Subject: Wall-climbing remote-control spider

We sell novelty and gift toys under our own brand and have them made under contract. For next season we want a remote-control tarantula that drives on the floor, up a wall and across a ceiling. It is for children of eight and over, and for the adults who want to scare them. We expect to sell 100,000 a year. It is a mid-priced gift, so cost counts in every piece, but it has to look alive: black and furry, with lit eyes, and eight legs that move as it goes.

It should be the size of a big tarantula, within 220 mm across the legs, 180 mm long and 60 mm high. We would like 60 g, and 80 g is the limit. It must climb clean painted walls, doors and glass, cross wallpaper seams, make at least 0.1 m/s, and stay put when the stick is released. We need about seven minutes of climbing at no more than 7.5 W, and a recharge within two hours.

Our handset exists already. It sends infrared on a 38 kHz carrier and should work from 4 m, usually from behind the toy. The lead we pack gives 5 V through a USB micro-B plug.

It will fall off, and children will pull at it. It must survive drops of 850 mm, and no limb may come off under a 90 N pull. Fingers must not reach fast-moving parts, and the battery must stay behind screws. EN 71, EN 62115 and ASTM F963 apply. Use is indoors and dry.

The maker will be an ordinary contract toy factory with moulding, decorating, sewing and electronics lines. It has outside suppliers for pressed, cast, turned and wire parts, springs, rubber, die-cut goods, magnets, motors and batteries.

The designer's answer:

## What the wall asks

I plan for 69 g, which is 0.68 N. On a wall the weight pulls straight down the surface, and on a ceiling it pulls the toy off. Driving up also drags the legs and seals along. With 16 mm tyres the weight takes 0.68 N × 8 mm / 2 = 2.7 mN m at each of two wheels. I allow 1.8 mN m more for drag, so each wheel needs 4.5 mN m.

That is at most 1.1 N of traction for the pair. If soft rubber on paint gives a friction of about 0.5, the tyres must be pressed on with some 2.3 N.

## Holding on, driving and looking alive

| Choice | Taken | Alternative, and why it loses |
|---|---|---|
| Holding on | Fan lowers the pressure under a skirted base | Rotor pushing the toy on: even at 180 mm, the full length allowed, 2.7 N takes 18 W of ideal air power; the limit is 7.5 W |
| Wheels | Two on one axis, steered by speed | Staggered wheels: with 20 mm of stagger on a 46 mm track, each tyre moves 23° off its rolling direction in a spin turn, and scrubs away grip |
| Reduction | Spur gears, 100 to 1 | Worm: holds better at rest, but at 30% efficiency gives 0.13 × 100 × 0.30 = 3.9 mN m, under the 4.5 needed |
| Leg motion | Eccentric on each wheel | Own leg motor: more mass, another driver and more current |

The legs only wave. Feet that carried the toy would each need their own grip on the wall.

## Suction that reaches the tyres

The base is 34 × 94.5 mm. Four fabric skirts slope outward from it to the wall, so the effective area is about 38 cm². At 710 Pa that gives 2.7 N. A 30 mm impeller at 35,000 rpm has a tip speed of 55 m/s. I estimate 900 Pa from it against a shut inlet, which leaves something for leaks.

The suction's middle lies on the wheel axis, and the chassis can rock there between two skids set 0.4 mm clear. The centre of mass is about 17 mm off the wall, so the weight puts 0.68 × 17 / 41.5 = 0.3 N on one skid. The tyres keep 2.4 N. Four fixed wheels would share the load according to the warp of the base.

The fan motor takes 5.6 W and delivers 3.3 W, so 2.3 W becomes heat inside a closed body. Small vanes on the impeller's back draw air down a 0.5 mm gap round the motor. The air leaves through the chamber's corners and the leg openings. Three bars guard the 13 mm inlet. Hair would slip between them, so a nylon mesh with 0.15 mm openings lies on top of them. I estimate that it takes 25 of the fan's 900 Pa at 0.3 L/s.

## Two drives between the legs

Leg shafts pass 10.75 mm ahead of and behind the axle, and 3.5 mm above it. Their 5 mm stems leave 0.8 mm round a 16 mm tyre, which fixes the wheel size.

Each side has a 6 × 12 mm coreless motor and four stages of module 0.3: one of 10 to 34 teeth and three of 11 to 34. The gears stack to and fro between a pin and the axle, so both drives fit back to back in a gearbox 16 mm wide. At 65% efficiency the axle gets 0.13 × 100 × 0.65 = 8.5 mN m, against 4.5. It turns at 190 rpm, or 0.16 m/s.

With the motors off, the weight asks 2.7 mN m of each wheel. I estimate that friction holds 3.5. The controller also shorts the windings at rest, so any creep is slow.

## Eight legs from two eccentrics

A 2 mm throw slides one link a side through 4 mm. Slanted slots in the link lift or drop a 9.5 mm arm on each leg's shaft, and rock the legs about 7° each way. Neighbouring legs lean opposite ways.

Each shaft (rocker) runs in two closed lugs. A fork drops into its 2 mm neck and laps the head by 0.7 mm. A 90 N pull puts 90 / 3.14 = 29 MPa in that neck. The leg is glued on a tapered tenon, and a steel pin behind a bulkhead locks it.

## Materials at 100,000 a year

This volume pays for moulds, so form costs little and mass matters more.

| Piece | Material | Process | What it asks of the shape |
|---|---|---|---|
| Shell | HIPS | Moulded, flocked | 0.8 mm skin; leg openings run to the rim |
| Chassis | ABS | Moulded | A slide each side for the leg bearings |
| Legs, palps | PA6 | Moulded, flocked | 0.7 to 0.75 mm walls, hollow below |
| Rockers, wheels, impeller | PA6 | Moulded | Press bores drawn 0.04 or 0.05 mm small |
| Gearbox, covers, retainer | PA6 | Moulded | Walls of 0.65 to 0.9 mm, draft 0.6° |
| Gears, pinions, links | Acetal | Moulded | Flat faces, straight draw |
| Tyres | Silicone | Transfer moulded | Stripped off a beaded core |
| Skirts | Coated ripstop fabric | Die-cut, taped | Plain strips, mitred ends |
| Inlet mesh | Woven nylon | Die-cut, glued | A plain disc, 2.5 mm wider all round than the inlet |
| Axles, leg pins | Cold-heading steel | Headed, knurled | Plain rounds |
| Main board | FR4 | Etched, reflowed | 0.8 mm thick |

Nylon goes where a fall lands first, because it bends before it breaks; the legs must also spring back.

## Power, leads and bought parts

Bought parts are three motors, the cell, two lamps, the infrared receiver, switch, socket, connectors, gear pins and ten 1.7 mm screws. The receiver's lens looks back, toward the driver.

The fan takes 1.5 A and each drive 0.25 A, which is 2 A or 7.4 W at 3.7 V. A 280 mAh cell lasts 8.4 minutes on paper, and about seven at 85% usable charge. It hangs in a closed box with 1 mm to swell.

Cell, fan and shell leads end in plugs of different kinds. The two drive plugs are alike, and sit on their own sides of the board. The eyes' leads run in clips under the roof, with a loop of slack for lifting the shell.

## Building it and opening it

1. Glue the mesh over the inlet, inside the chassis. Fill the gearbox from both sides, press on its covers with their motors, and screw the unit to the chassis.
2. Hold each link in place and push the rockers into their lugs, with their arm pins in its slots.
3. Screw down the retainer with the cell under it, then the fan unit. Their forks lock all eight rockers.
4. Fit wheels, board, skirts and the plugs of cell and motors.
5. Fit lamps, receiver and palps to the shell, plug in its leads, and screw it on from below.
6. Glue on the legs and press in their pins.

The cell is behind the three shell screws and one retainer screw. The legs are permanent, so lifting the shell past them has to be tried on first samples.

## Check against the brief

| Target | Verdict |
|---|---|
| 220 × 180 × 60 mm | Met: about 190 × 154 × 51 mm |
| 60 g wanted, 80 g limit | 60 g missed; limit to be checked: an estimated 69 g before shell and cell box are thickened; whether the buyer gives up the 60 g has still to be asked |
| Walls and ceilings | To be tested, on floors, doors and glass too: 2.7 N suction, 2.0 N left on a ceiling; on a wall the tyres have 2.4 N and need 2.3, so with the mesh and a thicker shell their friction must be above 0.5, and softer silicone or tighter skirts must give a margin |
| Wallpaper seams | To be tested: skids are ramped, but a seam leaks air, and the suction left over it must be worked out |
| 0.1 m/s | Met by calculation: 0.16 m/s at the motor's rated load |
| Stays put | To be tested: 3.5 against 2.7 mN m is a thin margin, and any creep calls for more friction in the gear train |
| Seven minutes, 7.5 W | Power to be tested, time missed on paper: 7.5 W at 3.7 V with the eyes lit, but a fresh cell at 4.2 V would drive it above that, so the controller pulses the motors, at first for 3.7 / 4.2 = 88% of the time, which holds them at 3.7 V and leaves the fan its 5.6 W; the time has no reserve, and suction sinks with the voltage once the cell is under 3.7 V, where some 3% less takes the tyres' spare 0.1 N; the fan motor must be wound for a lower voltage, and the time then taken on a wall |
| Recharge in two hours | To be tested: 0.28 Ah at 0.27 A is one hour, plus the taper |
| 4 m range, 38 kHz | Carrier met; range to be tested |
| 5 V, micro-B | Met: a micro-B socket takes 5 V to the charger |
| 850 mm drop | Missed on paper: a third leg may bend; the rest to be tested |
| 90 N pull | To be tested: I estimate 150 N for the rockers and leg pins along the shaft, but sideways a rocker bears only 7 N at the longest leg's toe, so the leg must fold first, and its hold when folded be worked out; the legs' new plastic and the palps' glue and screws are unproven |
| Guarded fan, screwed battery | Guard and screws provided; finger probe to be tested |
| Toy standards | To be tested |
| Looks alive | Black flock, two lit eyes and eight rocking legs provided; the effect to be judged on samples |
| Cost | Not costed: pieces, moulds and assembly must be priced before release |

The weak spots follow from saving mass. A sideways knock of about 4 N on a third leg's toe may bend it. At 4 N an 850 mm fall takes 0.68 × 850 / 4 = 145 mm to stop, more than the leg's length, so the legs need a plastic that springs back after folding aside, and a bulkhead thick enough to hold 90 N in it. The palps stand ahead of the fangs and take most knocks on the nose. A fall from a ceiling is well beyond the drop I designed for. Shell and cell box must be thickened until it bares no sharp edge or cell, which costs mass. Nothing is sealed against dust or hair. The fan or wheels could wind in a child's hair, so the inlet has its mesh, and the controller shuts off a drive that takes over 0.4 A for 0.3 s. The tyres slip before that, so only a jammed wheel takes it. Lint on the mesh costs suction, and has to be brushed off between the bars.

The model that follows has neither the legs' new plastic and bulkhead nor the thicker shell and cell box. It also lacks the softer tyres or tighter skirts, the fan motor's new winding and the controller's program, which must do the pulsing and the cut-offs. These must be worked out before release, and the whole tried on samples: drops up to ceiling height, pulls on legs and palps, locks of hair at inlet and wheels, then mass, suction, tyre grip and power.

design.py (build123d, millimetres) builds the pieces and their assembly, and ends with product, the parts list, where each made piece names the folder of its shop programs. Its other words: bodies: what moves as one, the first standing still; joins: how the copies of a body hold; joints: a tree, each at 0 in the pose drawn; stops: copies that meet at the end of a range; loops: pins that close a linkage; couples: gears, screws, belts and cables; rolls: how it runs on the floor; cables: drawn only; order: each copy with the way it comes from, and how far; show: about six seconds of the product at work; along: threaded on before the wire is fixed; yearly: how many are made in a year; spec: the ratings, loads, sizes and flows of such a product; drives: what moves each axis; tolerances: datums, sizes and fits that matter, by piece. Part 1 of 2:

FILE: design.py
import functools
import math
from bisect import bisect
from collections import namedtuple

from build123d import *


# A wall-climbing toy spider. It looks toward -y, and its left side is +x. Two wheels on one axis drive and steer it, a fan
# holds it on the wall, and an eccentric on each wheel slides a link that rocks the four legs of that side, turn about.

WALL, SKIN, THIN = 0.9, 0.8, 0.65  # of the chassis and the bosses, of the shell, and of the nylon covers
LIMB_WALLS = (0.7, 0.7, 0.7, 0.7, 0.75)  # of the palp, and of the legs from the front
DRAFT = 0.6  # degrees, on ribs, bosses and walls
PLAY, STEEL_PLAY = 0.2, 0.1  # in moulded bearings and slots, and round steel axles and pins
SIDES = {"left": 1, "right": -1}

# Screws: thread-forming pan heads
SCREW_D, SCREW_LENGTH, SCREW_HEAD = 1.7, 6, (3.2, 1.4)
PILOT_D, PILOT_DEPTH, CLEAR_D, BOSS_D = 1.4, 5.7, 2.0, 3.6

# Shell. A dome: its middle, half width, half length, height, how full it is (0.55 is an ellipse), how far its top leans back
Dome = namedtuple("Dome", "x y across along high full lean", defaults=[0])
RIM_Z, EQUATOR_Z = 4, 3
EVEN = 0.1  # a dome is fuller inside by so much of its wall, which keeps the skin even round the shoulder
ABDOMEN = Dome(0, 26.3, 45.3, 42.5, 48, 0.64)
HEAD = Dome(0, -32, 32, 30.2, 33, 0.64)
WAIST = Dome(0, -3, 31.5, 17, 25, 0.64)  # fills the crease between them at the sides
FANG = Dome(5.1, -60.5, 6.2, 6.8, 13, 0.75, 2.5)
ARCHES = [(-49.3, 21, 18.6), (-19.5, 21, 20), (2.6, 16.4, 19.5), (25.2, 21.2, 28)]  # for the legs: y, width, top
ARCH_X = 12.6  # the arches begin so far from the middle
TAIL_ARCH = (33, 16.6)  # for the switch and the charging socket: width, top
BAFFLE_X, BAFFLE_Y, BAFFLE_GAP = (-TAIL_ARCH[0] / 2, 2), 3.3, 0.45  # over the board, it keeps pins in that arch from the cell's live pads
DIVIDER_X, BAFFLE_NOTCH = (-3.9, -6.2), (5, 1)  # two resistors lie under the baffle, behind the switch; its notch for them: width, height
EYE_X, EYE_TIP_Y, EYE_Z = 8.6, -60.1, 17.8
LED_D, LED_FLANGE, LED_LENGTH, LED_LEADS = 3, (3.8, 1), 5.2, 4  # T-1 lamp
RECEIVER, RECEIVER_PITCH, LEAD_WIDTH = (5, 2.8, 7), 2.54, 0.5  # minicast infrared receiver: width, thickness, height; its three leads
RECEIVER_Y, RECEIVER_TOP, LENS_D, GLUE_WELL_D = 48, 50.8, 3, 3.4
SHELL_SCREWS, SHELL_PILOTS = [(0, -56), (24.5, 54.5), (-24.5, 54.5)], (6, 10, 10)  # the bosses are cored nearly up to the skin
CLIP_X, CLIP_GAP = 7, 1.2  # forks in the roof grip the two leads of each eye
CLIPS = [(-32, 32.2), (-11, 24.2), (20, 46.6)]  # y, and the height of their tips

# Legs and palps are arches, hollow from below, and of nylon, since they meet the floor first in a fall.
# Each lies along its heading from the place where the thigh leaves the sleeve.
# rim: where the lower edge turns, before and after the knee, at the heel and at the toe (out, aside, up)
# depths: at the thigh's foot and top, the first hump, the knee, the second hump, the shin's top, the ankle and the foot
# widths: at the thigh, the knee, the ankle and the toe; bends: how far the two corners of the rim are rounded
Limb = namedtuple("Limb", "reach heading rim depths widths bends")
LEG_Y, LEG_Z = (-49.5, -20, 0.5, 22), 11.5
LEGS = [
    Limb(36, -28.5, [(10.5, 3, 19.5), (18.5, 3.5, 20), (28, 0, -0.5), (45, -3, 0)], (8.4, 8, 8.9, 8.3, 9.8, 7.9, 6.3, 4.9), (9.5, 9.6, 8.3, 7.4), (6, 7.5)),
    Limb(38, -8, [(10.5, -3.5, 21), (20, -1.5, 21.5), (34, 0, -2.5), (54, -2, -3.8)], (8.2, 8.5, 9.3, 7.6, 8.8, 9.2, 8.2, 5.5), (9.5, 9.2, 8.4, 8), (6.5, 8)),
    Limb(42.5, 8, [(10, -0.5, 21.5), (20.5, 0, 21.5), (32.5, 0, -2.5), (53.5, 2, -3.8)], (8, 8.7, 8.9, 7.5, 8.7, 8.7, 8.3, 5.3), (9.5, 9.1, 8, 8), (6.5, 7.5)),
    Limb(41.5, 35.5, [(11.5, -5.5, 21), (25, -5.5, 24), (42.5, 3, -0.5), (60.5, 5.5, 0)], (7.6, 6.5, 8.3, 6.2, 8.7, 7.8, 7.6, 5.1), (9.5, 8.8, 8.1, 7.8), (8, 7)),
]
SLEEVE_X, SLEEVE_WIDTH, SLEEVE_HIGH, SLEEVE_DROP = 26, 9.2, 9.3, 4.3  # its mouth; its rim lies so far under the axis
SECTION = ((-1, 0), (-0.9, 0.9), (-0.68, 1.15), (0.68, 1.15), (0.9, 0.9), (1, 0))  # of every limb, in half widths and depths
FOOT = ((0.45, 1.05, 1), (0.8, 1.05, 1.1), (1, 0.55, 0.9), (1, 0.12, 0.15))  # from heel to toe: how far, how deep, how wide
TENON_LENGTH, TENON_ROOT, TENON_TIP = 8, (3.8, 4.2), (2.9, 2.9)  # the stem's tapered end in the sleeve: width and height at its ends
BULKHEAD, LEG_PIN = (4.8, 6), (1, 6)  # from the sleeve's mouth; a knurled steel pin through the tenon behind it locks the leg on
LEG_PIN_X = BULKHEAD[1] + LEG_PIN[0] / 2 + 0.1
GLUE_GAP = 0.05
PALP = Limb(0, -92, [(3.5, 0, 6.7), (12.9, 0, 3.6), (17.2, 0, -10), (31, 0, -10.3)], (4.7, 4.8, 5.6, 5, 5.7, 5.1, 4.7, 4.6), (9.2, 9.5, 9.4, 7.8), (2.5, 3.5))
PALP_AT = (18.6, -55.2, 17.3)  # on its ledge in the shell
PALP_SCREW, PALP_PILOT, LEDGE_T = (0.7, -0.3), 6.6, 1.2  # its screw's place under the palp, whose boss is cored nearly up to the skin
LEDGE_Z = PALP_AT[2] - LEDGE_T
CUP_D, CUP_HIGH, CUP_BACK, CUP_TURN = BOSS_D + PLAY + 2 * SKIN, 2.2, 1.6, 55  # on the ledge, round the palp's boss; it runs back into the head, turned inward
BRACE_TURN, BRACE_FOOT, BRACE_RISE, BRACE_REACH = 25, 4.5, 53, 20  # two ribs behind each cup: turned inward, level so far from the screw, then rising

# Chassis
# Suction is 2.7 N: 710 Pa on the 38 cm2 inside the skirts, whose middle lies on the wheels' axis. The chassis rocks on that axis between
# two skids, so the tyres take all of it, less the 0.3 N with which the weight tips it on a wall, and a skid rides over a 0.5 mm seam
AXLE_Y = (LEG_Y[2] + LEG_Y[3]) / 2
BASE_Z, BASE_HALF, BASE_REACH = 2.4, 17, 47.25  # underside, half width, half length about the axle
FLOOR_Z = BASE_Z + WALL
NOSE_Z, NOSE_Y = 5.4, -39  # underside of the raised nose, and where its ramp ends
NOSE = [(BASE_HALF, -53.4), (12.4, -57.6), (3, -59)]
NOSE_WINDOW = ((9.6, -51.4), (9.5, 7.6))  # one a side, under the front rockers: middle, size
SIDE_X, SIDE_TOP, CHEEK_TOP = 16.8, 8.6, 13.2  # outer face of the side walls; their top, and the cheeks'
SKID_REACH, SKID_LENGTH, SKID_RAMP, SKID_Z = 41.5, 7, 40, 0.4  # each is a cross of ramps, before and behind the axle
SUMP = (13.6, 5.8)  # under the gears
SKIRT_T, SKIRT_LAND, SKIRT_GAP = 0.1, 2.2, 0.2  # thickness, taped width, and half the slit at a corner
LAND_Z = 1.5  # the lands that carry the skirts slope down to this height at the base's edge
LAND_SLOPE = math.atan((BASE_Z - LAND_Z) / SKIRT_LAND)
SKIRT_FREE = (LAND_Z - SKIRT_T * math.cos(LAND_SLOPE)) / math.sin(LAND_SLOPE)  # the flap reaches the plane of the tyres, and suction presses it on
EYE_SEAT_Y = EYE_TIP_Y + LED_LENGTH - LED_FLANGE[1]

# Wheel drives, two alike, back to back in one upright gearbox. Their frame lies on the axle, with z outward and y up
# Four stages go to and fro between a pin and the axle, 100 to 1 in all. On a wall the weight asks 2.7 N mm of each wheel, and the
# friction of brushes, gears, bearings and legs holds some 3.5
TYRE_D, RIM_D, BEAD = 16, 13.5, (0.4, 1)  # BEAD, which keeps the tyre on: height, width
AXLE_Z, WHEEL_X = TYRE_D / 2, (21, 25)
MODULE, MOTOR_TEETH, PINION_TEETH, GEAR_TEETH, SHIFT, BACKLASH = 0.3, 10, 11, 34, 0.4, 0.05
STAGES = [GEAR_TEETH / PINION_TEETH] * 3 + [GEAR_TEETH / MOTOR_TEETH]  # from the wheel to the motor
PIN_Y = MODULE * (PINION_TEETH + GEAR_TEETH) / 2
MOTOR_Y = PIN_Y + MODULE * (MOTOR_TEETH + GEAR_TEETH) / 2
GEAR_FACE, PINION_FACE, GEAR_PLAY, THRUST_X = 1.1, 1.7, 0.1, 1.9  # THRUST_X: the faces in the gearbox that the gears run against
GEAR_LENGTH = GEAR_FACE + PINION_FACE
GEAR_X = [THRUST_X + GEAR_PLAY + k * (GEAR_LENGTH + GEAR_PLAY) / 2 for k in range(3)]  # the compound gears' inner ends
GEAR_ROOM, HOOD_R, HOOD_CUT = GEAR_X[2] + GEAR_LENGTH + GEAR_PLAY + PLAY, 5.6, FLOOR_Z + 0.1 - AXLE_Z  # a box's depth; its radius round a gear; its open foot
HUB_D, HUB_X, TUBE_D = 3.2, (GEAR_PLAY, GEAR_X[1] - GEAR_PLAY), 3.4  # the axle gear's hub is the inner journal; the cover's tube the outer bearing
PIN_D, PIN_LENGTH = 1.5, 10
PIN_ROOM = WALL / 2 + PIN_LENGTH + 2 * PLAY  # the floor of the cover's blind bore, which traps the gear pin
AXLE_D, AXLE_X, KNURL = 1.5, (1, 24), (0.3, 2.3)  # gear and wheel are pressed on to the floors of their bores; each knurl, from the axle's end
GRIP, SHAFT_GRIP, CAN_GRIP, TYRE_GRIP = 0.05, 0.04, 0.1, 0.3  # by so much a pressed bore is the smaller: on axle and gear pin, thinner shafts, a motor's can, a rim
MOTOR_D, MOTOR_LENGTH, MOTOR_SHAFT = 6, 12, (0.8, 3)  # 612 coreless motor
MOTOR_X, SOCKET_DEPTH, PINION_HOLE_D = GEAR_ROOM + WALL, 5, 4.2
CAN_SEAT, AXLE_BEARING = 2.8, 2.5  # so long are the parts of these bores that have no draft
PINION_FLOOR, PINION_LENGTH, PINION_NOSE_D = 0.8, 3.5, 2
COVER_SCREW, EAR = (12.6, 5.9), (0.4, 1.8)  # out and aside; the ear's underside and top, over the axle
DRIVES = {name: Location(Plane((0, AXLE_Y, AXLE_Z), x_dir=(0, side, 0), z_dir=(side, 0, 0))) for name, side in SIDES.items()}

# Leg works. The eccentric slides the link; its slanted slots lift and drop the rockers' arms
THROW, ECCENTRIC_D, CRANK = 2, 7, {"left": 60, "right": 20}
LINK_X, LINK_WEB = (17.2, 18.4), 1.1
FORK_Z, PRONG = (5, 16), 2
ARM, ARM_PIN_D, SLANT = 9.5, 2, 0.56
ARM_WAYS, SLANTS = (1, -1, -1, 1), (SLANT, SLANT, -SLANT, -SLANT)  # the middle arms point forward, clear of the wheel
JOURNAL_D, SHOULDER_D, SHANK_D, TIP_D, NECK_D = 4.6, 4.4, 3, 3.6, 2
ROCKER_END, KEEPER_X, INNER_LUG, OUTER_LUG = 0.2, (1.5, 2.6), (2.7, 3.9), (15.2, SIDE_X)  # a fork laps the head by 0.7 all round, and bears on the inner lug
# Journal and tenon bear 7 N at the longest leg's toe, and the outer lug 25 N: the leg bends aside first. Head, neck and pin hold a pull of 150 N
# The outer bore lies high and the inner one low by half the play, so that a leg's weight leaves it level; it tips 1.6 degrees at most
BEARINGS = [(INNER_LUG, TIP_D + PLAY, -PLAY / 2, 1.2), (OUTER_LUG, JOURNAL_D + PLAY, PLAY / 2, 1.4)]  # lug, bore, its height over the axis, wall round it
LUG_TOP, WEB_TOP, WEB_Y = LEG_Z + JOURNAL_D / 2 + PLAY + BEARINGS[1][3], 11, (2.6, 2.6 + WALL)
LUG_R, TIE_WAYS = 3.3, (1, -1, -1, 1)  # the lugs' shoulders; the side of each pair of rockers on which a cross wall ties them
LINK_BAR = JOURNAL_D + PLAY + 2 * LINK_WEB  # the link keeps this depth from end to end: a fall on a toe bends it
LINK_SEAT_Z = LEG_Z - LINK_BAR / 2 - PLAY
RETAINER_TOP, RETAINER_SCREW, SPINE_HALF = LUG_TOP + THIN, (0, -9.75), 2.7

COLLAR_D, COLLAR_X, STEM_D = 8, (18.6, 20), 5
PEG_D, PEG_X, PEG_LENGTH = 2.9, 21.4, 6.3  # under the stem

# Fan, in a walled chamber at the chassis's rear
# The vanes under the disc make the suction. Those on its back draw 0.2 L/s down the gap between motor and sleeve, at 16 m/s,
# which takes the motor's 2.3 W of heat at a rise of 45 K, and costs 0.35 W
FAN_Y, CHAMBER, INLET_D, FAN_GAP = 41.5, 32, 13, 0.6
MESH_D, MESH_T = INLET_D + 5, 0.1  # woven nylon with 0.15 mm openings, on the chamber's floor; it keeps hair from the impeller
IMPELLER_D, FAN_HUB_D = 30, 3
VANES, VANE_T, VANE_HIGH, VANE_ROOT_R, VANE_SWEEP = 7, 0.7, 2.7, 5.5, 40
BACK_VANE_R, BACK_VANE_HIGH = (3.5, 11.5), 0.8
IMPELLER_Z = FLOOR_Z + FAN_GAP
FAN_MOTOR_D, FAN_MOTOR_LENGTH, FAN_SHAFT = 8.5, 16, (1, 4.5)  # 8516 coreless motor
FAN_MOTOR_Z, AIR_GAP, BARREL_HIGH = SIDE_TOP + THIN, 0.5, 11
FINGER, BARB = 2.2, (0.6, 1.5)  # two fingers hook over the motor's end: their width, a barb's reach and height
FAN_SCREWS, FAN_EAR = [(side * 18.7, FAN_Y) for side in SIDES.values()], 1.2

# Electrics
CELL = (27, 20.5, 7)  # 702025 pouch with its protection board. It hangs under the retainer, in a closed box with 1 mm to swell
CELL_Y, CELL_LEADS_X = (LEG_Y[0] + LEG_Y[1]) / 2, -11.3
TAPE, TAPE_R = (20, 14, 1), 1
TAPE_X, CELL_Z = 1.5, LUG_TOP - TAPE[2] - CELL[2]
BOARD_Y, BOARD_Z, BOARD_T = 57, 12.5, 0.8
BOARD_TOP = BOARD_Z + BOARD_T
BOARD_OUTLINE = [(27.3, -8.6), (27.3, -0.4), (11.5, 9.2), (-11.5, 9.2), (-27.3, -0.4), (-27.3, -8.6)]
BOARD_SCREWS, BOARD_HOLE_D, BOARD_LAP = [(x, y - BOARD_Y) for x, y in SHELL_SCREWS[1:]], 2.1, 0.4  # the shell's screws clamp it on the rim of its tray
BOARD_NIBS, NIB_D = [(24.3, -9.25), (27.95, -2.4), (26, 1.2)], 1.1  # on that rim, they locate it
SHELL_SEAT_Z, TOWER_TOPS = (RETAINER_TOP, BOARD_TOP, BOARD_TOP), (LUG_TOP, BOARD_Z, BOARD_Z)
Header = namedtuple("Header", "poles pitch width depth high")
EH3, PH2 = Header(3, 2.5, 10, 3.8, 6), Header(2, 2, 5.9, 4.5, 6)  # JST EH and PH: cell and fan can't be swapped
PICO2, PICO7 = Header(2, 1.25, 4.25, 3.2, 4.2), Header(7, 1.25, 10.5, 3.2, 4.2)  # Molex PicoBlade
HEADERS = {"left": (PICO2, 15.7), "fan": (PH2, 9.4), "shell": (PICO7, 0), "cell": (EH3, -11.3), "right": (PICO2, -19.5)}
HEADER_Y, HEADER_WALL, PLUG_PROUD, LEAD_BEND = -5.2, 0.5, 1.6, 4.4
SLACK = [(40.5, 31.4), (49, 31), (55.6, 30.3), (58.8, 27)]  # the loop in the shell's leads, for lifting it: y, z
SWITCH_AT, SWITCH_BODY, SWITCH_TRAVEL = (-5.2, 6.8), (9.7, 2.6, 1.4), 1.5  # PCM13 slide switch
USB_AT, USB_BODY = (6.2, 7.1), (7.5, 5, 2.5)  # micro-B receptacle


# ---------------------------------------------------------------- features that many pieces share


def rib(xs, ys, zs, mode=Mode.ADD):
    """A drafted block that grows from the first z to the second, where it has the given sizes."""
    length = abs(zs[1] - zs[0])
    spread = 2 * length * math.tan(math.radians(DRAFT))
    with BuildSketch(Plane((sum(xs) / 2, sum(ys) / 2, zs[0]), x_dir=(1, 0, 0), z_dir=(0, 0, zs[1] - zs[0]))) as foot:
        Rectangle(abs(xs[1] - xs[0]) + spread, abs(ys[1] - ys[0]) + spread)
    extrude(foot.sketch, amount=length, taper=DRAFT, mode=mode)


def boss(at, zs, d, mode=Mode.ADD):
    """A drafted round that grows from the first z to the second, where it has the diameter d."""
    length = abs(zs[1] - zs[0])
    with Locations(Plane((*at, zs[0]), x_dir=(1, 0, 0), z_dir=(0, 0, zs[1] - zs[0]))):
        Cone(d / 2 + length * math.tan(math.radians(DRAFT)), d / 2, length, align=(Align.CENTER, Align.CENTER, Align.MIN), mode=mode)


def block(xs, ys, zs, mode=Mode.ADD):
    with Locations((sum(xs) / 2, sum(ys) / 2, sum(zs) / 2)):
        Box(abs(xs[1] - xs[0]), abs(ys[1] - ys[0]), abs(zs[1] - zs[0]), mode=mode)


def upright(at, zs, d, mode=Mode.ADD):
    with Locations((*at, sum(zs) / 2)):
        Cylinder(d / 2, abs(zs[1] - zs[0]), mode=mode)


def turned(points, axis, mode=Mode.ADD):
    """Revolves an outline about Axis.X, given as (x, radius), or about Axis.Z, given as (radius, z)."""
    with BuildSketch(Plane.XZ if axis == Axis.Z else Plane.XY) as outline:
        with BuildLine():
            Polyline(*points, close=True)
        make_face()
    revolve(outline.sketch, axis, mode=mode)


def pilot(at, z, way=-1, depth=PILOT_DEPTH):
    """A screw's pilot hole with its lead-in, from a boss's end at z."""
    r, lead = PILOT_D / 2, 0.25
    with BuildPart(mode=Mode.PRIVATE) as hole:
        turned([(0, 0), (r + lead, 0), (r, way * lead), (r - depth * math.tan(math.radians(DRAFT)), way * depth), (0, way * depth)], Axis.Z)
    with Locations((*at, z)):
        add(hole.part, mode=Mode.SUBTRACT)


def bore(d, zs, lead=0.15, at=(0, 0)):
    """A bore along z, with a lead-in at its mouth, the first z."""
    way = math.copysign(lead, zs[1] - zs[0])
    with BuildPart(mode=Mode.PRIVATE) as hole:
        turned([(0, zs[0]), (d / 2 + lead, zs[0]), (d / 2, zs[0] + way), (d / 2, zs[1]), (0, zs[1])], Axis.Z)
    with Locations(at):
        add(hole.part, mode=Mode.SUBTRACT)


def pin(d, length, ends=2):
    """A round that stands on z = 0, with a lead-in at its top or at both ends."""
    with BuildPart(mode=Mode.PRIVATE) as part:
        upright((0, 0), (0, length), d)
        chamfer(part.edges().filter_by(GeomType.CIRCLE).sort_by(Axis.Z)[-ends:], d / 10)
    return part.part


def about(middle, size):
    return middle - size / 2, middle + size / 2


# ---------------------------------------------------------------- shell


def dome(d, wall=0.0, side=1):
    half, high, full = d.across - wall, d.high - wall, d.full + EVEN * wall / d.high
    with BuildPart() as part:
        with BuildSketch(Plane.XZ):
            with BuildLine():
                Bezier((half, 0), (0.98 * half, full * high), (full * half, high), (0, high))
                Polyline((0, high), (0, 0), (half, 0))
            make_face()
        revolve(axis=Axis.Z)
    way, stretch = (-1 if d is ABDOMEN else 1), (d.along - wall) / half
    return part.part.solid().transform_geometry(Matrix([[0, -way, 0, side * d.x], [way * stretch, 0, d.lean / d.high, d.y], [0, 0, 1, EQUATOR_Z]]))


def palp_screw(side):
    return side * (PALP_AT[0] + PALP_SCREW[0]), PALP_AT[1] + PALP_SCREW[1]


def cup_outline(side, z, grow=0.0):
    """A palp's cup seen from above, so much larger"""
    with BuildSketch(Plane.XY.offset(z), mode=Mode.PRIVATE) as outline:
        with Locations(Location(palp_screw(side), side * CUP_TURN) * Pos(0, CUP_BACK / 2)):
            SlotCenterToCenter(CUP_BACK, CUP_D + 2 * grow, rotation=90)
    return outline.sketch


def over_ledges(high=18):
    """The palps' footprints, drafted upward from the undersides of their ledges."""
    with BuildPart() as part:
        for side in SIDES.values():
            for up in (0, high):
                grow = up * math.tan(math.radians(3 * DRAFT))
                with BuildSketch(Plane.XY.offset(LEDGE_Z + up)):
                    with Locations((side * PALP_AT[0], PALP_AT[1] - grow)):
                        Ellipse(PALP.widths[0] / 2 + grow, PALP.depths[0] + 2 * grow)
                        Rectangle(20, 10, align=(Align.CENTER, Align.MIN), mode=Mode.INTERSECT)
            loft()
            extrude(cup_outline(side, LEDGE_Z, 0.05), amount=high, taper=-3 * DRAFT)
    return part.part


@functools.cache
def palp_braces():
    """Two ribs inside the head carry each palp's cup into the roof, so that in a fall the nylon palp gives before the shell"""
    with BuildPart() as pair:
        for way in (-1, 1):
            rib(about(way * (CUP_D - SKIN) / 2, SKIN), (0, BRACE_REACH), (EQUATOR_Z + HEAD.high, LEDGE_Z))
        split(bisect_by=Plane((0, BRACE_FOOT, LEDGE_Z)).rotated((BRACE_RISE, 0, 0)))
    with BuildPart() as part:
        for side in SIDES.values():
            add(pair.part.moved(Location((*palp_screw(side), 0), (0, 0, side * BRACE_TURN))))
        add(dome(HEAD, SKIN / 2), mode=Mode.INTERSECT)
    return part.part


@functools.cache
def shell_body(wall=0.0):
    """The shell's outer form; with a wall, the room inside it."""
    with BuildPart() as part:
        add([dome(ABDOMEN, wall), dome(HEAD, wall)])
        add(dome(WAIST, wall))
        for side in SIDES.values():
            add(dome(FANG, wall, side))
    return part.part


def arch(plane, middle, width, top, length):
    half, high = width / 2, top - RIM_Z
    with BuildPart() as part:
        with BuildSketch(plane):
            with BuildLine():
                left = Bezier((middle - half, RIM_Z), (middle - half + 0.4, RIM_Z + 0.75 * high), (middle - 0.8 * half, top), (middle, top))
                right = Bezier((middle, top), (middle + 0.8 * half, top), (middle + half - 0.4, RIM_Z + 0.75 * high), (middle + half, RIM_Z))
                Polyline(right @ 1, (middle + half, 0), (middle - half, 0), left @ 0)
            make_face()
        extrude(amount=length)
    return part.part


@functools.cache
def shell_arches():
    with BuildPart() as part:
        for side in SIDES.values():
            for y, width, top in ARCHES:
                add(arch(Plane.YZ.offset(side * ARCH_X), y, width, top, side * 60))
        add([over_ledges(), palp_braces()], mode=Mode.SUBTRACT)
        rib(about(0, TAIL_ARCH[0]), (BOARD_Y + BAFFLE_Y + SKIN, BOARD_Y + 40), (0, TAIL_ARCH[1]))
    return part.part


def eye_holes():
    """Bores for the T-1 lamps, along y."""
    with BuildPart() as part:
        with Locations(*[(side * EYE_X, EYE_SEAT_Y + 0.2, EYE_Z) for side in SIDES.values()]):
            Cylinder(LED_D / 2 + GLUE_GAP, 30, rotation=(90, 0, 0), align=(Align.CENTER, Align.CENTER, Align.MIN))
    return part.part


def receiver_well():
    """The receiver's pocket in the abdomen, as wide as its three leads, with a slot for them and a round well in front for the glue."""
    width, thick, high = 2 * RECEIVER_PITCH + LEAD_WIDTH + PLAY, *RECEIVER[1:]
    floor = RECEIVER_TOP - high
    with BuildPart() as part:
        rib(about(0, width), (RECEIVER_Y - thick / 2 - GLUE_GAP, RECEIVER_Y + thick / 2 + LENS_D / 2), (RECEIVER_TOP + 2, floor))
        boss((0, RECEIVER_Y - thick / 2), (RECEIVER_TOP + 2, floor + 1), GLUE_WELL_D)
        block(about(0, width), about(RECEIVER_Y, 1.2), (floor, floor - WALL))
    return part.part


@functools.cache
def shell_fittings():
    """Baffle, bosses, seats, clips and ribs inside the shell"""
    _, thick, high = RECEIVER
    roof, top = EQUATOR_Z + HEAD.high, EQUATOR_Z + ABDOMEN.high
    with BuildPart() as part:
        rib(BAFFLE_X, about(BOARD_Y + BAFFLE_Y, SKIN), (roof, BOARD_TOP + BAFFLE_GAP))
        rib(about(sum(DIVIDER_X) / 2, BAFFLE_NOTCH[0]), about(BOARD_Y + BAFFLE_Y, 2 * SKIN), (BOARD_TOP, BOARD_TOP + BAFFLE_NOTCH[1]), Mode.SUBTRACT)
        for x, y in SHELL_SCREWS[1:]:  # a gusset ties each rear boss to the skin
            rib((x, math.copysign(ABDOMEN.across, x)), about(y, SKIN), (roof, BOARD_TOP + 1))
        for at, z, depth in zip(SHELL_SCREWS, SHELL_SEAT_Z, SHELL_PILOTS):
            boss(at, (roof, z), BOSS_D)
            pilot(at, z, 1, depth)
        for side in SIDES.values():
            rib(about(side * EYE_X, LED_D + 2 * SKIN), (EYE_TIP_Y - 2, EYE_SEAT_Y - GLUE_GAP), (roof, EYE_Z - LED_D / 2 - SKIN))
            for y, z in CLIPS:
                for way in (-1, 1):
                    rib(about(side * CLIP_X + way * (CLIP_GAP + SKIN) / 2, SKIN), about(y, 2), (z + 6, z))
        rib(about(0, 2 * (RECEIVER_PITCH + LEAD_WIDTH + SKIN)), (RECEIVER_Y - thick / 2 - SKIN, RECEIVER_Y + thick / 2 + LENS_D / 2 + SKIN), (top, RECEIVER_TOP - high - WALL))
        boss((0, RECEIVER_Y - thick / 2), (top, RECEIVER_TOP - high + 1 - SKIN), GLUE_WELL_D + 2 * SKIN)
        add(shell_body(SKIN / 2), mode=Mode.INTERSECT)
        add(palp_braces())
    return part.part


def palp_ledges():
    """Each palp's boss is glued in a cup on a ledge over the front arch, and screwed from below"""
    with BuildPart() as part:
        add(over_ledges())
        split(bisect_by=Plane.XY.offset(PALP_AT[2]), keep=Keep.BOTTOM)
        for side in SIDES.values():
            extrude(cup_outline(side, PALP_AT[2]), amount=CUP_HIGH, taper=DRAFT)
        add(shell_body(SKIN / 2), mode=Mode.SUBTRACT)
        for side in SIDES.values():
            bore(BOSS_D + PLAY, (PALP_AT[2] + CUP_HIGH, PALP_AT[2]), 0.3, palp_screw(side))
            upright(palp_screw(side), (LEDGE_Z, PALP_AT[2]), CLEAR_D, Mode.SUBTRACT)
    return part.part


def make_shell():
    with BuildPart() as shell:
        add(shell_body())
        add(shell_body(SKIN), mode=Mode.SUBTRACT)
        add(shell_fittings())
        add(shell_arches(), mode=Mode.SUBTRACT)
        add(palp_ledges())
        add([eye_holes(), receiver_well()], mode=Mode.SUBTRACT)
        block((-60, 60), (-80, 80), (0, RIM_Z), Mode.SUBTRACT)
    return shell.part


# ---------------------------------------------------------------- legs and palps


def square_to(a, b):
    """The way that points up and out of a limb, between two corners of its rim."""
    way = (b - a).normalized()
    return Vector(-way.Y, way.X)


def mitre(corner, n1, depth1, n2, depth2):
    """Where the crests of two stretches meet over a corner of the rim."""
    return corner + Vector(depth1 * n2.Y - depth2 * n1.Y, depth2 * n1.X - depth1 * n2.X) / (n1.X * n2.Y - n1.Y * n2.X)


def bend(end, start, corner, knee):
    """Control points of the curve that runs straight from a limb's root or heel, and round a corner to the knee."""
    return [end, start, corner, corner + (knee - corner) * 0.35, knee]


def between(u, stations, values):
    k = min(max(bisect(stations, u), 1), len(stations) - 1)
    return values[k - 1] + (values[k] - values[k - 1]) * (u - stations[k - 1]) / (stations[k] - stations[k - 1])


def rim_line(limb):
    """The rim seen from the side: root, start of the first bend, its corner, knee, second corner, end of that bend, heel, toe."""
    root, first, second, heel, toe = Vector(0, 0), *(Vector(out, up) for out, _, up in limb.rim)
    start, end = first + (root - first).normalized() * limb.bends[0], second + (heel - second).normalized() * limb.bends[1]
    return root, start, first, (first + second) / 2, second, end, heel, toe


def limb_place(limb):
    """A leg's origin is its axis at the sleeve's mouth, a palp's the middle of its rim on the ledge."""
    return Location((0, 0, 0) if limb is PALP else (limb.reach - SLEEVE_X, 0, -SLEEVE_DROP), (0, 0, limb.heading))


@functools.cache
def limb_body(number, wall=0.0):
    """Sleeve, thigh, shin and foot of a left limb (number 0 is the palp), carried on a little past the rim; with a wall, the room inside."""
    limb = LEGS[number - 1] if number else PALP
    root, start, first, knee, second, end, heel, toe = rim_line(limb)
    t = [depth - wall for depth in limb.depths]
    thigh_n, knee_n, shin_n, foot_n = square_to(root, first), square_to(first, second), square_to(second, heel), square_to(heel, toe)
    hip = mitre(root, Vector(0, 1), SLEEVE_HIGH - wall if number else 0, thigh_n, t[0])
    ankle, crown = mitre(heel, foot_n, t[7], shin_n, t[6]), knee + knee_n * t[3]
    skew = math.radians(limb.heading) if number else 0
    stations = [-15, 0, *(corner[0] for corner in limb.rim)]
    middles = [15 * math.tan(skew), 0, *(corner[1] for corner in limb.rim)]
    mouth = (SLEEVE_WIDTH - 2 * wall) / math.cos(skew) if number else limb.widths[0] - 2 * wall
    widths = [mouth, mouth, *(width - 2 * wall for width in limb.widths)]
    past = 0.8 if wall else 0.4

    def section(rim, crest, narrow=1.0, sink=0.0):
        points = []
        for side, rise in SECTION:
            p = rim + (crest - rim) * rise - (crest - rim).normalized() * (past if rise == 0 else 0)
            points.append(Vector(p.X, between(p.X, stations, middles) + side * narrow * between(p.X, stations, widths) / 2, p.Y - sink))
        return points

    thigh = [section(*pair) for pair in zip(bend(root, start, first, knee), bend(hip, start + thigh_n * t[1], mitre(first, thigh_n, t[1], knee_n, t[2]), crown))]
    shin = [section(*pair) for pair in zip(bend(heel, end, second, knee), bend(ankle, end + shin_n * t[5], mitre(second, shin_n, t[5], knee_n, t[4]), crown))]
    sole = toe - heel - (toe - heel).normalized() * (1.2 * wall)
    foot = [shin[0], *(section(heel + sole * far, heel + sole * far + foot_n * (t[7] * deep), wide) for far, deep, wide in FOOT)]
    if number:  # the sleeve runs along the axis, from the thigh to its mouth
        way = Vector(math.cos(skew), -math.sin(skew))
        sleeve = [[p - way * (p.dot(way) + limb.reach - SLEEVE_X - wall) for p in thigh[0]], thigh[0]]
    else:  # the thigh runs on down a little past the rim
        sleeve = [[p - Vector(0, 0, past) for p in thigh[0]], thigh[0]]
    backs = [Face.make_bezier_surface(rows) for rows in (sleeve, thigh, shin, foot)]
    bellies = [Face.make_bezier_surface([(row[0], row[-1]) for row in rows]) for rows in (sleeve, thigh, shin, foot)]
    ends = [Face(Wire([Edge.make_bezier(*row), Edge.make_line(row[-1], row[0])])) for row in (sleeve[0], foot[-1])]
    return Solid(Shell(backs + bellies + ends)).moved(limb_place(limb))


@functools.cache
def limb_below(number):
    """All that lies under a limb's rim."""
    limb = LEGS[number - 1] if number else PALP
    root, start, first, knee, second, end, heel, toe = rim_line(limb)
    beyond = toe + (toe - heel).normalized() * 80
    with BuildPart() as part:
        with BuildSketch(Plane.XZ):
            with BuildLine():
                Bezier(*bend(root, start, first, knee))
                Bezier(*bend(heel, end, second, knee))
                Polyline(heel, beyond, (beyond.X, -60), (-80, -60), (-80, 0), root)
            make_face()
        extrude(amount=100, both=True)
    return part.part.moved(limb_place(limb))


def tenon(xs, gap=0.0):
    """The stem's tapered end between two distances from the sleeve's mouth; with a gap, its mortise"""
    with BuildPart() as part:
        for x in xs:
            with BuildSketch(Plane.YZ.offset(x)):
                Rectangle(*(root + (tip - root) * x / TENON_LENGTH + 2 * gap for root, tip in zip(TENON_ROOT, TENON_TIP)))
        loft()
    return part.part


def limb_socket(number):
    """What stands inside a limb's root, and what is hollowed there: a leg's bulkhead and mortise, or a palp's screw boss and its saddle on the head"""
    wall = LIMB_WALLS[number]
    with BuildPart() as seat:
        if number:
            rib(BULKHEAD, about(0, 2 * SLEEVE_WIDTH), (SLEEVE_HIGH, -LEG_PIN[1] / 2))
            add(limb_body(number, wall / 2), mode=Mode.INTERSECT)
        else:
            boss(PALP_SCREW, (12, 0), BOSS_D)
            add(limb_body(number, wall / 2) + limb_below(number), mode=Mode.INTERSECT)
            pilot(PALP_SCREW, 0, 1, PALP_PILOT)
    return seat.part, tenon((0, BULKHEAD[1] + 0.5), GLUE_GAP) if number else dome(HEAD, -GLUE_GAP).moved(Pos(-Vector(PALP_AT)))


@functools.cache
def make_limb(number, side):
    """A leg, 1 to 4 from the front, or a palp (0). The right ones are the left ones mirrored."""
    with BuildPart() as limb:
        if side < 0:
            mirror(make_limb(number, 1), Plane.YZ)
        else:
            seat, hollow = limb_socket(number)
            add(limb_body(number))
            add(limb_below(number), mode=Mode.SUBTRACT)
            add(limb_body(number, LIMB_WALLS[number]), mode=Mode.SUBTRACT)
            add(seat)
            add(hollow, mode=Mode.SUBTRACT)
    return limb.part


# ---------------------------------------------------------------- chassis


def chassis_below(up=0.0):
    """All that lies under the base, the ramp and the nose, or so far above their underside."""
    corners = [(-90, NOSE_Z + up), (NOSE_Y + 0.5 * up, NOSE_Z + up), (AXLE_Y - BASE_REACH + 0.5 * up, BASE_Z + up), (90, BASE_Z + up)]
    with BuildPart() as part:
        with BuildSketch(Plane.YZ):
            with BuildLine():
                Polyline(*corners, (90, -40), (-90, -40), close=True)
            make_face()
        extrude(amount=80, both=True)
    return part.part


def leg_bearings(k):
    """The lugs of a pair of rockers. Webs close the inner two to a box, which takes the forks, and a cross wall ties it to the outer ones"""
    floor, y = BASE_Z + WALL / 2, LEG_Y[k]
    with BuildPart() as part:
        for way in (-1, 1):
            tie = way == TIE_WAYS[k]
            top = LUG_TOP if tie and k < 2 else WEB_TOP  # the first two cross walls are the ends of the cell's box
            rib(about(0, sum(OUTER_LUG if tie else INNER_LUG)), [y + way * web for web in WEB_Y], (floor, top))
            for (xs, d, up, wall), half in zip(BEARINGS, (WEB_Y[1] - 0.1, WEB_Y[1] + 0.3)):
                with BuildPart() as lug:
                    rib([way * x for x in xs], about(y, 2 * half), (floor, LEG_Z + up + d / 2 + wall))
                    fillet(lug.edges().filter_by(Axis.X).group_by(Axis.Z)[-1], LUG_R)
    return part.part


def rocker_bores(side):
    """The closed bearings of one side's rockers, each with a lead-in"""
    (inner, tip, low, _), (outer, journal, high, _) = BEARINGS
    with BuildPart(mode=Mode.PRIVATE) as nose:
        outline = [(inner[0] - 0.5, 0), (inner[0] - 0.5, tip / 2), (inner[1] - 0.1, tip / 2), (inner[1] + 0.1, tip / 2 + 0.2), (inner[1] + 1, tip / 2 + 0.2), (inner[1] + 1, 0)]
        turned([(side * x, r) for x, r in outline], Axis.X)
    with BuildPart(mode=Mode.PRIVATE) as mouth:
        outline = [(inner[1] + 1, 0), (inner[1] + 1, journal / 2 - 0.05), (outer[0] - 0.2, journal / 2), (outer[1] - 0.2, journal / 2), (outer[1] + 0.1, journal / 2 + 0.3), (50, journal / 2 + 0.3), (50, 0)]
        turned([(side * x, r) for x, r in outline], Axis.X)
    with BuildPart() as part:
        for y in LEG_Y:
            add([nose.part.moved(Pos(0, y, LEG_Z + low)), mouth.part.moved(Pos(0, y, LEG_Z + high))])
    return part.part


def tray_outline(grow, z):
    """The board's outline, so much larger"""
    with BuildSketch(Plane.XY.offset(z), mode=Mode.PRIVATE) as outline:
        with Locations((0, BOARD_Y)):
            Polygon(*BOARD_OUTLINE, align=None)
        offset(amount=grow, kind=Kind.INTERSECTION)
    return outline.sketch


def fan_chamber():
    """The room between the walls round the impeller"""
    with BuildPart() as part:
        rib(about(0, CHAMBER), about(FAN_Y, CHAMBER), (BOARD_Z + 1, FLOOR_Z))
    return part.part


def board_tray():
    """The closed tray under the board, on the fan chamber's walls. Its rim, a gusset a side and the ears of the fan's screws brace the shell's towers"""
    floor, rear, rim = SIDE_TOP - WALL, AXLE_Y + BASE_REACH, WALL + 0.1 - BOARD_LAP
    with BuildPart() as part:
        extrude(tray_outline(rim, floor), amount=BOARD_Z - floor, taper=DRAFT)
        extrude(tray_outline(-BOARD_LAP, BOARD_Z), amount=SIDE_TOP - BOARD_Z, taper=DRAFT, mode=Mode.SUBTRACT)
        rib(about(0, 2 * BASE_HALF + 0.2), about(FAN_Y, CHAMBER), (BOARD_Z + 1, SIDE_TOP), Mode.SUBTRACT)  # the fan cover lies here
        block(about(0, 2 * FAN_SCREWS[0][0] + BOSS_D + 0.4), (FAN_Y - BOSS_D / 2 - 0.2, BOARD_Y - 4), (floor, SIDE_TOP))
        rib(about(0, 2 * BASE_HALF), (FAN_Y - BOSS_D / 2, rear), (floor, BASE_Z))
        for side, at in zip(SIDES.values(), FAN_SCREWS):
            boss(at, (floor, BASE_Z), BOSS_D)
            pilot(at, SIDE_TOP, depth=SCREW_LENGTH - FAN_EAR + 0.5)
            rib((side * (BASE_HALF - 0.5), side * (SHELL_SCREWS[1][0] - 1)), (rear - WALL - 0.3, rear - 0.3), (floor, floor - 3))
            for x, y in BOARD_NIBS:
                boss((side * x, BOARD_Y + y), (floor, BOARD_TOP + 0.4), NIB_D)
        add(fan_chamber(), mode=Mode.SUBTRACT)
    return part.part


def chassis_hollows():
    """What is cored from below: the fan's inlet, where three bars are the finger guard, the shell's towers and the retainer's boss"""
    r = INLET_D / 2
    with BuildPart() as part:
        with Locations((0, FAN_Y, BASE_Z)):
            Cone(r + 0.5, r, WALL, align=(Align.CENTER, Align.CENTER, Align.MIN))
            for turn in (0, 60, 120):
                Box(INLET_D + 2, WALL, 4 * WALL, rotation=(0, 0, turn), mode=Mode.SUBTRACT)
        for at, top in zip(SHELL_SCREWS, TOWER_TOPS):
            boss(at, (0, top - WALL), BOSS_D)
        boss(RETAINER_SCREW, (0, LUG_TOP - PILOT_DEPTH - WALL), BOSS_D - 2 * WALL)
    return part.part


def skirt_lands():
    """A rim under the base, whose faces slope down and outward"""
    with BuildPart() as rim:
        block(about(0, 2 * BASE_HALF), about(AXLE_Y, 2 * BASE_REACH), (LAND_Z, BASE_Z))
        for z, inset in ((LAND_Z, 0), (BASE_Z, SKIRT_LAND)):
            with BuildSketch(Plane.XY.offset(z)):
                with Locations((0, AXLE_Y)):
                    Rectangle(2 * (BASE_HALF - inset), 2 * (BASE_REACH - inset))
        loft(mode=Mode.SUBTRACT)
    return rim.part


def cover_screw(side):
    return side * COVER_SCREW[0], AXLE_Y + side * COVER_SCREW[1]


def make_chassis():
    floor = BASE_Z + WALL / 2
    half = NOSE[::-1] + [(BASE_HALF, AXLE_Y + BASE_REACH)]
    cheek = Vector(NOSE[1]) - Vector(NOSE[0])
    (window_x, window_y), window = NOSE_WINDOW
    with BuildPart() as chassis:
        with BuildSketch(Plane.XY.offset(BASE_Z)):
            Polygon(*half, *[(-x, y) for x, y in half[::-1]], align=None)
            with Locations((window_x, window_y), (-window_x, window_y)):
                RectangleRounded(*window, 2, mode=Mode.SUBTRACT)
        extrude(amount=NOSE_Z)
        add(chassis_below(WALL), mode=Mode.INTERSECT)
        for k in range(len(LEG_Y)):
            add(leg_bearings(k))
        for side in SIDES.values():
            wall = (side * (SIDE_X - WALL + 0.05), side * (SIDE_X + 0.05))
            rib(wall, (LEG_Y[1], FAN_Y - 1), (floor, SIDE_TOP))
            rib(wall, (LEG_Y[0] + WEB_Y[0] + 0.3, LEG_Y[1] - WEB_Y[0] - 0.3), (floor, LUG_TOP))  # a side of the cell's box
            rib((side * (SIDE_X - 1.1), side * (SIDE_X - 0.05)), (NOSE[0][1] + 0.2, LEG_Y[0] - 2.6), (floor, CHEEK_TOP))
            with BuildSketch(Plane.XY.offset(NOSE_Z + WALL / 2)):  # the cheek beside the collar
                with Locations((side * (NOSE[0][0] + cheek.X / 2 - 0.8), NOSE[0][1] + cheek.Y / 2 + 0.7)):
                    Rectangle(cheek.length, WALL + 0.2, rotation=side * math.degrees(math.atan(cheek.Y / cheek.X)))
            extrude(amount=CHEEK_TOP - NOSE_Z - WALL / 2, taper=DRAFT)
            for y in LEG_Y[1::2]:  # the link stands on these until the rockers are in
                rib((side * (SIDE_X - 0.5), side * (LINK_X[1] - 0.1)), about(y, WALL), (BASE_Z, LINK_SEAT_Z))
            with BuildSketch(Plane.YZ.offset(side * (SIDE_X - WALL / 2))):  # the seat of the gearbox cover's tube, with its lead-in
                with Locations((AXLE_Y, AXLE_Z)):
                    Circle((TUBE_D + PLAY) / 2)
                    Trapezoid(TUBE_D + PLAY + 1, 1, 63, rotation=180, align=(Align.CENTER, Align.MAX))
            extrude(amount=WALL, both=True, mode=Mode.SUBTRACT)
            boss(cover_screw(side), (floor, AXLE_Z + EAR[0]), BOSS_D)
            pilot(cover_screw(side), AXLE_Z + EAR[0], depth=SCREW_LENGTH + EAR[0] - EAR[1] + 0.5)
            add(rocker_bores(side), mode=Mode.SUBTRACT)
        boss(RETAINER_SCREW, (floor, LUG_TOP), BOSS_D)
        pilot(RETAINER_SCREW, LUG_TOP, depth=SCREW_LENGTH - THIN + 0.5)
        add(board_tray())
        for at, foot, top in zip(SHELL_SCREWS, (NOSE_Z, SIDE_TOP, SIDE_TOP), TOWER_TOPS):  # the towers of the shell's screws
            boss(at, (foot - WALL / 2, top), BOSS_D + 2 * WALL + 0.1)
            upright(at, (top - 2 * WALL, top), CLEAR_D, Mode.SUBTRACT)
        add([chassis_below(), chassis_hollows()], mode=Mode.SUBTRACT)
        add(skirt_lands())
        rib(about(0, SUMP[0] + 2 * WALL), about(AXLE_Y, SUMP[1] + 2 * WALL), (floor, BASE_Z - WALL))
        rib(about(0, SUMP[0]), about(AXLE_Y, SUMP[1]), (FLOOR_Z, BASE_Z), Mode.SUBTRACT)
        for way in (-1, 1):
            for plane in (Plane.XZ, Plane.YZ):
                with BuildSketch(Plane((0, AXLE_Y + way * SKID_REACH, (BASE_Z + SKID_Z) / 2), plane.x_dir, plane.z_dir)):
                    Trapezoid(SKID_LENGTH, BASE_Z - SKID_Z, SKID_RAMP, rotation=180)
                extrude(amount=WALL / 2, both=True)
    return chassis.part


def rocker_forks(y):
    """Two forks that come down from the retainer's level into the necks of a pair of rockers; their pointed tips find the necks and the box"""
    half, tip, lead = WEB_Y[0] - 0.1, LEG_Z - TIP_D / 2 - 0.4, 0.3
    with BuildPart() as part:
        for side in SIDES.values():
            rib([side * x for x in (KEEPER_X[0] + 0.05, KEEPER_X[1] - 0.05)], about(y, 2 * half - 0.1), (LUG_TOP, tip))
        chamfer(part.edges().group_by(Axis.Z)[0], lead)
        with BuildSketch(Plane.YZ):
            with Locations((y, LEG_Z - 2)):
                SlotCenterToCenter(4, NECK_D + PLAY, rotation=90)
            with Locations((y, tip)):
                Trapezoid(NECK_D + PLAY + 2 * lead, 1, 70, align=(Align.CENTER, Align.MIN))
        extrude(amount=KEEPER_X[1] + 1, both=True, mode=Mode.SUBTRACT)
    return part.part

def make_retainer():
    """The lid of the cell's box, on a ribbed spine whose forks keep the first three pairs of rockers in. The shell's front screw holds its nose"""
    nose, end = SHELL_SCREWS[0], LEG_Y[2] + WEB_Y[0] + 0.1
    with BuildPart() as retainer:
        with BuildSketch(Plane.XY.offset(LUG_TOP)):
            with Locations((0, CELL_Y)):
                Rectangle(2 * SIDE_X, LEG_Y[1] - LEG_Y[0] - 2 * WEB_Y[0])
            with Locations((0, (nose[1] + end) / 2)):
                Rectangle(2 * SPINE_HALF, end - nose[1])
            with Locations(nose):
                Circle(SPINE_HALF + 0.1)
            with Locations((CELL_LEADS_X, LEG_Y[1] - WEB_Y[0])):  # the cell's three leads come up through this slot
                RectangleRounded(3.8, 10, 1, mode=Mode.SUBTRACT)
        extrude(amount=THIN)
        for side in SIDES.values():
            rib((side * (SPINE_HALF - 0.05 - THIN), side * (SPINE_HALF - 0.05)), (nose[1] + 1.5, end - 1), (RETAINER_TOP, RETAINER_TOP + 1.2))
        boss(nose, (RETAINER_TOP, RETAINER_TOP + 1.5), 2 * SPINE_HALF + 0.1)  # a cup that locates the shell's boss
        bore(BOSS_D + PLAY, (RETAINER_TOP + 1.5, RETAINER_TOP), 0.3, nose)
        for y in LEG_Y[:3]:
            add(rocker_forks(y))
        for at in (nose, RETAINER_SCREW):
            upright(at, (LUG_TOP, RETAINER_TOP), CLEAR_D, Mode.SUBTRACT)
    return retainer.part


def skirt_outline(half):
    """A strip along x for an edge of the base, with y outward from that edge. The slits between the mitred ends meter the air."""
    half, run = half - SKIRT_GAP, math.cos(LAND_SLOPE)
    corners = [(half - SKIRT_LAND * run, -SKIRT_LAND), (half + (SKIRT_FREE - 0.5) * run, SKIRT_FREE - 0.5), (half + (SKIRT_FREE - 0.5) * run, SKIRT_FREE)]
    return corners + [(-x, y) for x, y in corners[::-1]]


def make_skirt(half):
    """Ripstop with an airtight polyurethane coat over its whole width"""
    with BuildPart() as skirt:
        with BuildSketch():
            Polygon(*skirt_outline(half), align=None)
        extrude(amount=SKIRT_T)
    return skirt.part


# ---------------------------------------------------------------- wheel drives; their round pieces stand along z


def teeth(count, shift, z):
    """Involute spur teeth of 20 degrees. A pinion has a tooth toward y, a wheel a gap."""
    pitch, pressure = MODULE * count / 2, math.radians(20)
    base, root, tip = pitch * math.cos(pressure), pitch + MODULE * (shift - 1.25), pitch + MODULE * (shift + (0.95 if shift > 0 else 1))
    involute = lambda r: math.tan(math.acos(base / r)) - math.acos(base / r)
    thick = MODULE * (math.pi / 2 + 2 * shift * math.tan(pressure)) - BACKLASH / 2
    half = lambda r: thick / (2 * pitch) + involute(pitch) - involute(max(r, base))
    point = lambda r, angle: (r * math.cos(angle), r * math.sin(angle))
    step, flank = 2 * math.pi / count, (base, (base + tip) / 2, tip)
    with BuildSketch(Plane.XY.offset(z)) as outline:
        with BuildLine():
            for k in range(count):
                middle = math.pi / 2 + step * (k + (0 if shift > 0 else 0.5))
                for way in (-1, 1):
                    Line(point(root, middle + way * half(root)), point(base, middle + way * half(base)))
                    ThreePointArc(*[point(r, middle + way * half(r)) for r in flank])
                Line(point(tip, middle - half(tip)), point(tip, middle + half(tip)))
                Line(point(root, middle + half(root)), point(root, middle + step - half(root)))
        make_face()
    return outline.sketch


def make_pinion():
    """The motor's shaft stops on the floor of its bore. That floor is a plain nose, which passes the third gear's teeth"""
    with BuildPart() as pinion:
        extrude(teeth(MOTOR_TEETH, SHIFT, PINION_FLOOR), amount=PINION_LENGTH - PINION_FLOOR)
        boss((0, 0), (PINION_FLOOR, 0), PINION_NOSE_D)
        bore(MOTOR_SHAFT[0] - SHAFT_GRIP, (PINION_LENGTH, PINION_FLOOR), 0.1)
    return pinion.part


def make_compound_gear():
    with BuildPart() as gear:
        extrude(teeth(PINION_TEETH, SHIFT, 0), amount=PINION_FACE)
        extrude(teeth(GEAR_TEETH, -SHIFT, PINION_FACE), amount=GEAR_FACE)
        bore(PIN_D + STEEL_PLAY, (0, GEAR_LENGTH))
    return gear.part


def make_axle_gear():
    """It lies in the drive's frame. The axle's inner end stops on the floor of its bore"""
    with BuildPart() as gear:
        extrude(teeth(GEAR_TEETH, -SHIFT, GEAR_X[0]), amount=HUB_X[1] - GEAR_X[0])
        upright((0, 0), (HUB_X[0], GEAR_X[0]), HUB_D)
        chamfer(gear.edges().sort_by(Axis.Z)[0], 0.2)
        bore(AXLE_D - GRIP, (HUB_X[1], AXLE_X[0]))
    return gear.part


def make_axle():
    """Knurled alike at both ends"""
    return pin(AXLE_D, AXLE_X[1] - AXLE_X[0])


def hood(grow, zs, mode=Mode.ADD):
    """The gearbox's outline round the gears on axle and pin, and round the motor's pinion."""
    for y, r in ((0, HOOD_R), (PIN_Y, HOOD_R), (MOTOR_Y, MOTOR_D / 2)):
        boss((0, y), zs, 2 * (r + grow), mode)


def hood_foot(zs):
    """Cuts the gearbox open over the chassis's sump."""
    rib(about(0, 4 * HOOD_R), (HOOD_CUT - HOOD_R, HOOD_CUT), zs, Mode.SUBTRACT)


def make_gearbox():
    """A plate with a rim on each side. Each side's gears are stacked on its pin and axle, one by one"""
    with BuildPart() as box:
        for way in (-1, 1):
            hood(THIN + 0.1, (0, way * GEAR_ROOM))
        for way in (-1, 1):
            hood(0, (way * GEAR_ROOM, way * WALL / 2), Mode.SUBTRACT)
            hood_foot((way * GEAR_ROOM, 0))
            for y, d in ((0, HUB_D + STEEL_PLAY), (PIN_Y, PIN_D)):
                boss((0, y), (way * WALL / 2, way * THRUST_X), d + 2 * WALL)
        for way in (-1, 1):
            bore(HUB_D + STEEL_PLAY, (way * THRUST_X, 0), 0.2)
            bore(PIN_D - GRIP, (way * THRUST_X, way * WALL / 2), at=(0, PIN_Y))
    return box.part


def ear_hole(ys):
    """For the screw in a gearbox cover's ear"""
    with BuildPart() as part:
        with Locations((COVER_SCREW[1], sum(ys) / 2, COVER_SCREW[0])):
            Cylinder(CLEAR_D / 2, ys[1] - ys[0], rotation=(90, 0, 0))
    return part.part


def make_gearbox_cover():
    """It carries the motor and the axle's outer bearing. Two spigots and the gear pin locate it, and its ear is screwed to the chassis"""
    top, spigot, thrust = MOTOR_X + SOCKET_DEPTH, (GEAR_ROOM, GEAR_ROOM - 1), GEAR_X[1] + GEAR_LENGTH + GEAR_PLAY
    with BuildPart() as cover:
        boss((0, 0), spigot, 2 * HOOD_R)
        chamfer(cover.edges().filter_by(GeomType.CIRCLE).sort_by(Axis.Z)[0], 0.3)
        upright((0, 0), spigot, 2 * (HOOD_R - WALL), Mode.SUBTRACT)
        block(about(0, 4 * HOOD_R), (-2, 1), spigot, Mode.INTERSECT)
        hood(THIN + 0.1, (GEAR_ROOM, MOTOR_X))
        hood_foot((MOTOR_X, GEAR_ROOM))
        boss((0, 0), (MOTOR_X, SIDE_X), TUBE_D)
        bore(AXLE_D + STEEL_PLAY, (GEAR_ROOM, MOTOR_X))
        rib(about(0, TUBE_D - 0.4), (-2.2, 0), (MOTOR_X, thrust))  # the gears run against these two
        boss((0, PIN_Y), (GEAR_ROOM, GEAR_ROOM - PLAY), PIN_D + 2 * WALL)
        boss((0, PIN_Y), (MOTOR_X, PIN_ROOM + THIN), PIN_D + 2 * WALL)
        boss((0, MOTOR_Y), (MOTOR_X, top), MOTOR_D + 2 * THIN)
        rib((0, COVER_SCREW[1] + BOSS_D / 2), (EAR[0] + 0.02, EAR[1] - 0.02), (GEAR_ROOM, COVER_SCREW[0] + BOSS_D / 2))
        add(ear_hole((0, EAR[1] + 0.1)), mode=Mode.SUBTRACT)
        bore(AXLE_D + STEEL_PLAY, (thrust, SIDE_X))
        boss((0, 0), (thrust, SIDE_X - AXLE_BEARING), AXLE_D + STEEL_PLAY, Mode.SUBTRACT)
        bore(PIN_D - GRIP, (GEAR_ROOM - PLAY, PIN_ROOM), at=(0, PIN_Y))
        bore(MOTOR_D - CAN_GRIP, (top, MOTOR_X), 0.3, (0, MOTOR_Y))
        boss((0, MOTOR_Y), (top, MOTOR_X + CAN_SEAT), MOTOR_D - CAN_GRIP, Mode.SUBTRACT)
        upright((0, MOTOR_Y), (GEAR_ROOM, MOTOR_X), PINION_HOLE_D, Mode.SUBTRACT)
    return cover.part


def wheel_hollow():
    width = WHEEL_X[1] - WHEEL_X[0]
    with BuildPart() as part:
        boss((0, 0), (width, SKIN), RIM_D - 2 * SKIN)
        boss((0, 0), (SKIN, width), BOSS_D, Mode.SUBTRACT)
    return part.part


def make_wheel():
    """Its inner face lies at z = 0; the eccentric under it is the crank pin of the leg link. The axle stops on the floor of its bore"""
    width, inner = WHEEL_X[1] - WHEEL_X[0], LINK_X[0] - WHEEL_X[0]
    with BuildPart() as wheel:
        upright((0, 0), (0, width), RIM_D)
        upright((0, 0), about(width / 2, BEAD[1]), RIM_D + 2 * BEAD[0])
        add(wheel_hollow(), mode=Mode.SUBTRACT)
        boss((0, THROW), (0, inner), ECCENTRIC_D)
        chamfer(wheel.edges().filter_by(GeomType.CIRCLE).sort_by(Axis.Z)[0], 0.3)
        boss((0, THROW + 1.1), (inner, 0), 2.8, Mode.SUBTRACT)
        bore(AXLE_D - GRIP, (inner, AXLE_X[1] - WHEEL_X[0]))
    return wheel.part


def make_tyre():
    width = WHEEL_X[1] - WHEEL_X[0]
    with BuildPart() as tyre:
        upright((0, 0), (0, width), TYRE_D)
        fillet(tyre.edges().filter_by(GeomType.CIRCLE), 0.5)
        upright((0, 0), (0, width), RIM_D - TYRE_GRIP, Mode.SUBTRACT)
        upright((0, 0), about(width / 2, BEAD[1]), RIM_D + 2 * BEAD[0] - TYRE_GRIP, Mode.SUBTRACT)
    return tyre.part


def make_motor_can(d, length, shaft):
    """A coreless motor's can, with its front face at z = 0."""
    with BuildPart() as can:
        upright((0, 0), (-length, 0), d)
        chamfer(can.edges().filter_by(GeomType.CIRCLE), 0.2)
        upright((0, 0), (2 - length, 0), shaft[0] + 0.04, Mode.SUBTRACT)
        upright((0, 0), (2.9 - length, -1.9), d - 1, Mode.SUBTRACT)
    return can.part


def make_motor_rotor(d, length, shaft):
    with BuildPart() as rotor:
        upright((0, 0), (2.1 - length, shaft[1]), shaft[0])
        upright((0, 0), (3 - length, -2), d - 1.4)
    return rotor.part


# ---------------------------------------------------------------- leg works


def link_shift(name):
    return SIDES[name] * THROW * math.cos(math.radians(CRANK[name]))


def rock(k, shift):
    """A leg's angle about x, with its link shifted so far back."""
    slant = SLANTS[k]
    return math.degrees(math.atan(slant) - math.asin(slant * (1 + shift / (ARM_WAYS[k] * ARM)) / math.hypot(1, slant)))


@functools.cache
def make_link(side):
    """It slides on the rockers' journals, and its fork straddles the wheel's eccentric. It lies flat, with its outer face and the slots' lead-ins
    at z = 0."""
    gap, travel = ECCENTRIC_D + PLAY, 2 * THROW + PLAY
    guides = [(y, travel, JOURNAL_D + PLAY, 0) for y in LEG_Y[1:]]
    cams = [(y + way * ARM, travel * math.hypot(1, slant), ARM_PIN_D + PLAY, math.degrees(math.atan(slant))) for y, way, slant in zip(LEG_Y, ARM_WAYS, SLANTS)]
    with BuildPart() as link:
        if side > 0:
            mirror(make_link(-1), Plane.YZ)
        else:
            with BuildSketch():
                with Locations(((cams[0][0] + cams[-1][0]) / 2, 0)):
                    SlotCenterToCenter(cams[-1][0] - cams[0][0] - travel, LINK_BAR)
                with Locations((AXLE_Y, sum(FORK_Z) / 2 - LEG_Z)):
                    RectangleRounded(gap + 2 * PRONG, FORK_Z[1] - FORK_Z[0], 1)
                for slots, grow, mode in ((cams, 2 * LINK_WEB, Mode.ADD), (guides + cams, 0, Mode.SUBTRACT)):
                    for y, length, width, angle in slots:
                        with Locations((y, 0)):
                            SlotCenterToCenter(length, width + grow, rotation=angle, mode=mode)
                with Locations((AXLE_Y, AXLE_Z + THROW + PLAY / 2 - LEG_Z - 5)):
                    SlotCenterToCenter(10, gap, rotation=90, mode=Mode.SUBTRACT)
            extrude(amount=LINK_X[1] - LINK_X[0])
            chamfer([edge for slot in link.faces().sort_by(Axis.Z)[0].inner_wires() for edge in slot.edges()], 0.25)
    return link.part


def make_leg_pin():
    """Knurled in its middle, where it sits in the tenon"""
    return pin(*LEG_PIN)


def peg_hollow():
    """It cores a rocker's peg and stem from below"""
    with BuildPart() as part:
        boss((PEG_X, 0), (-PEG_LENGTH, 0), PEG_D - 2 * SKIN)
    return part.part
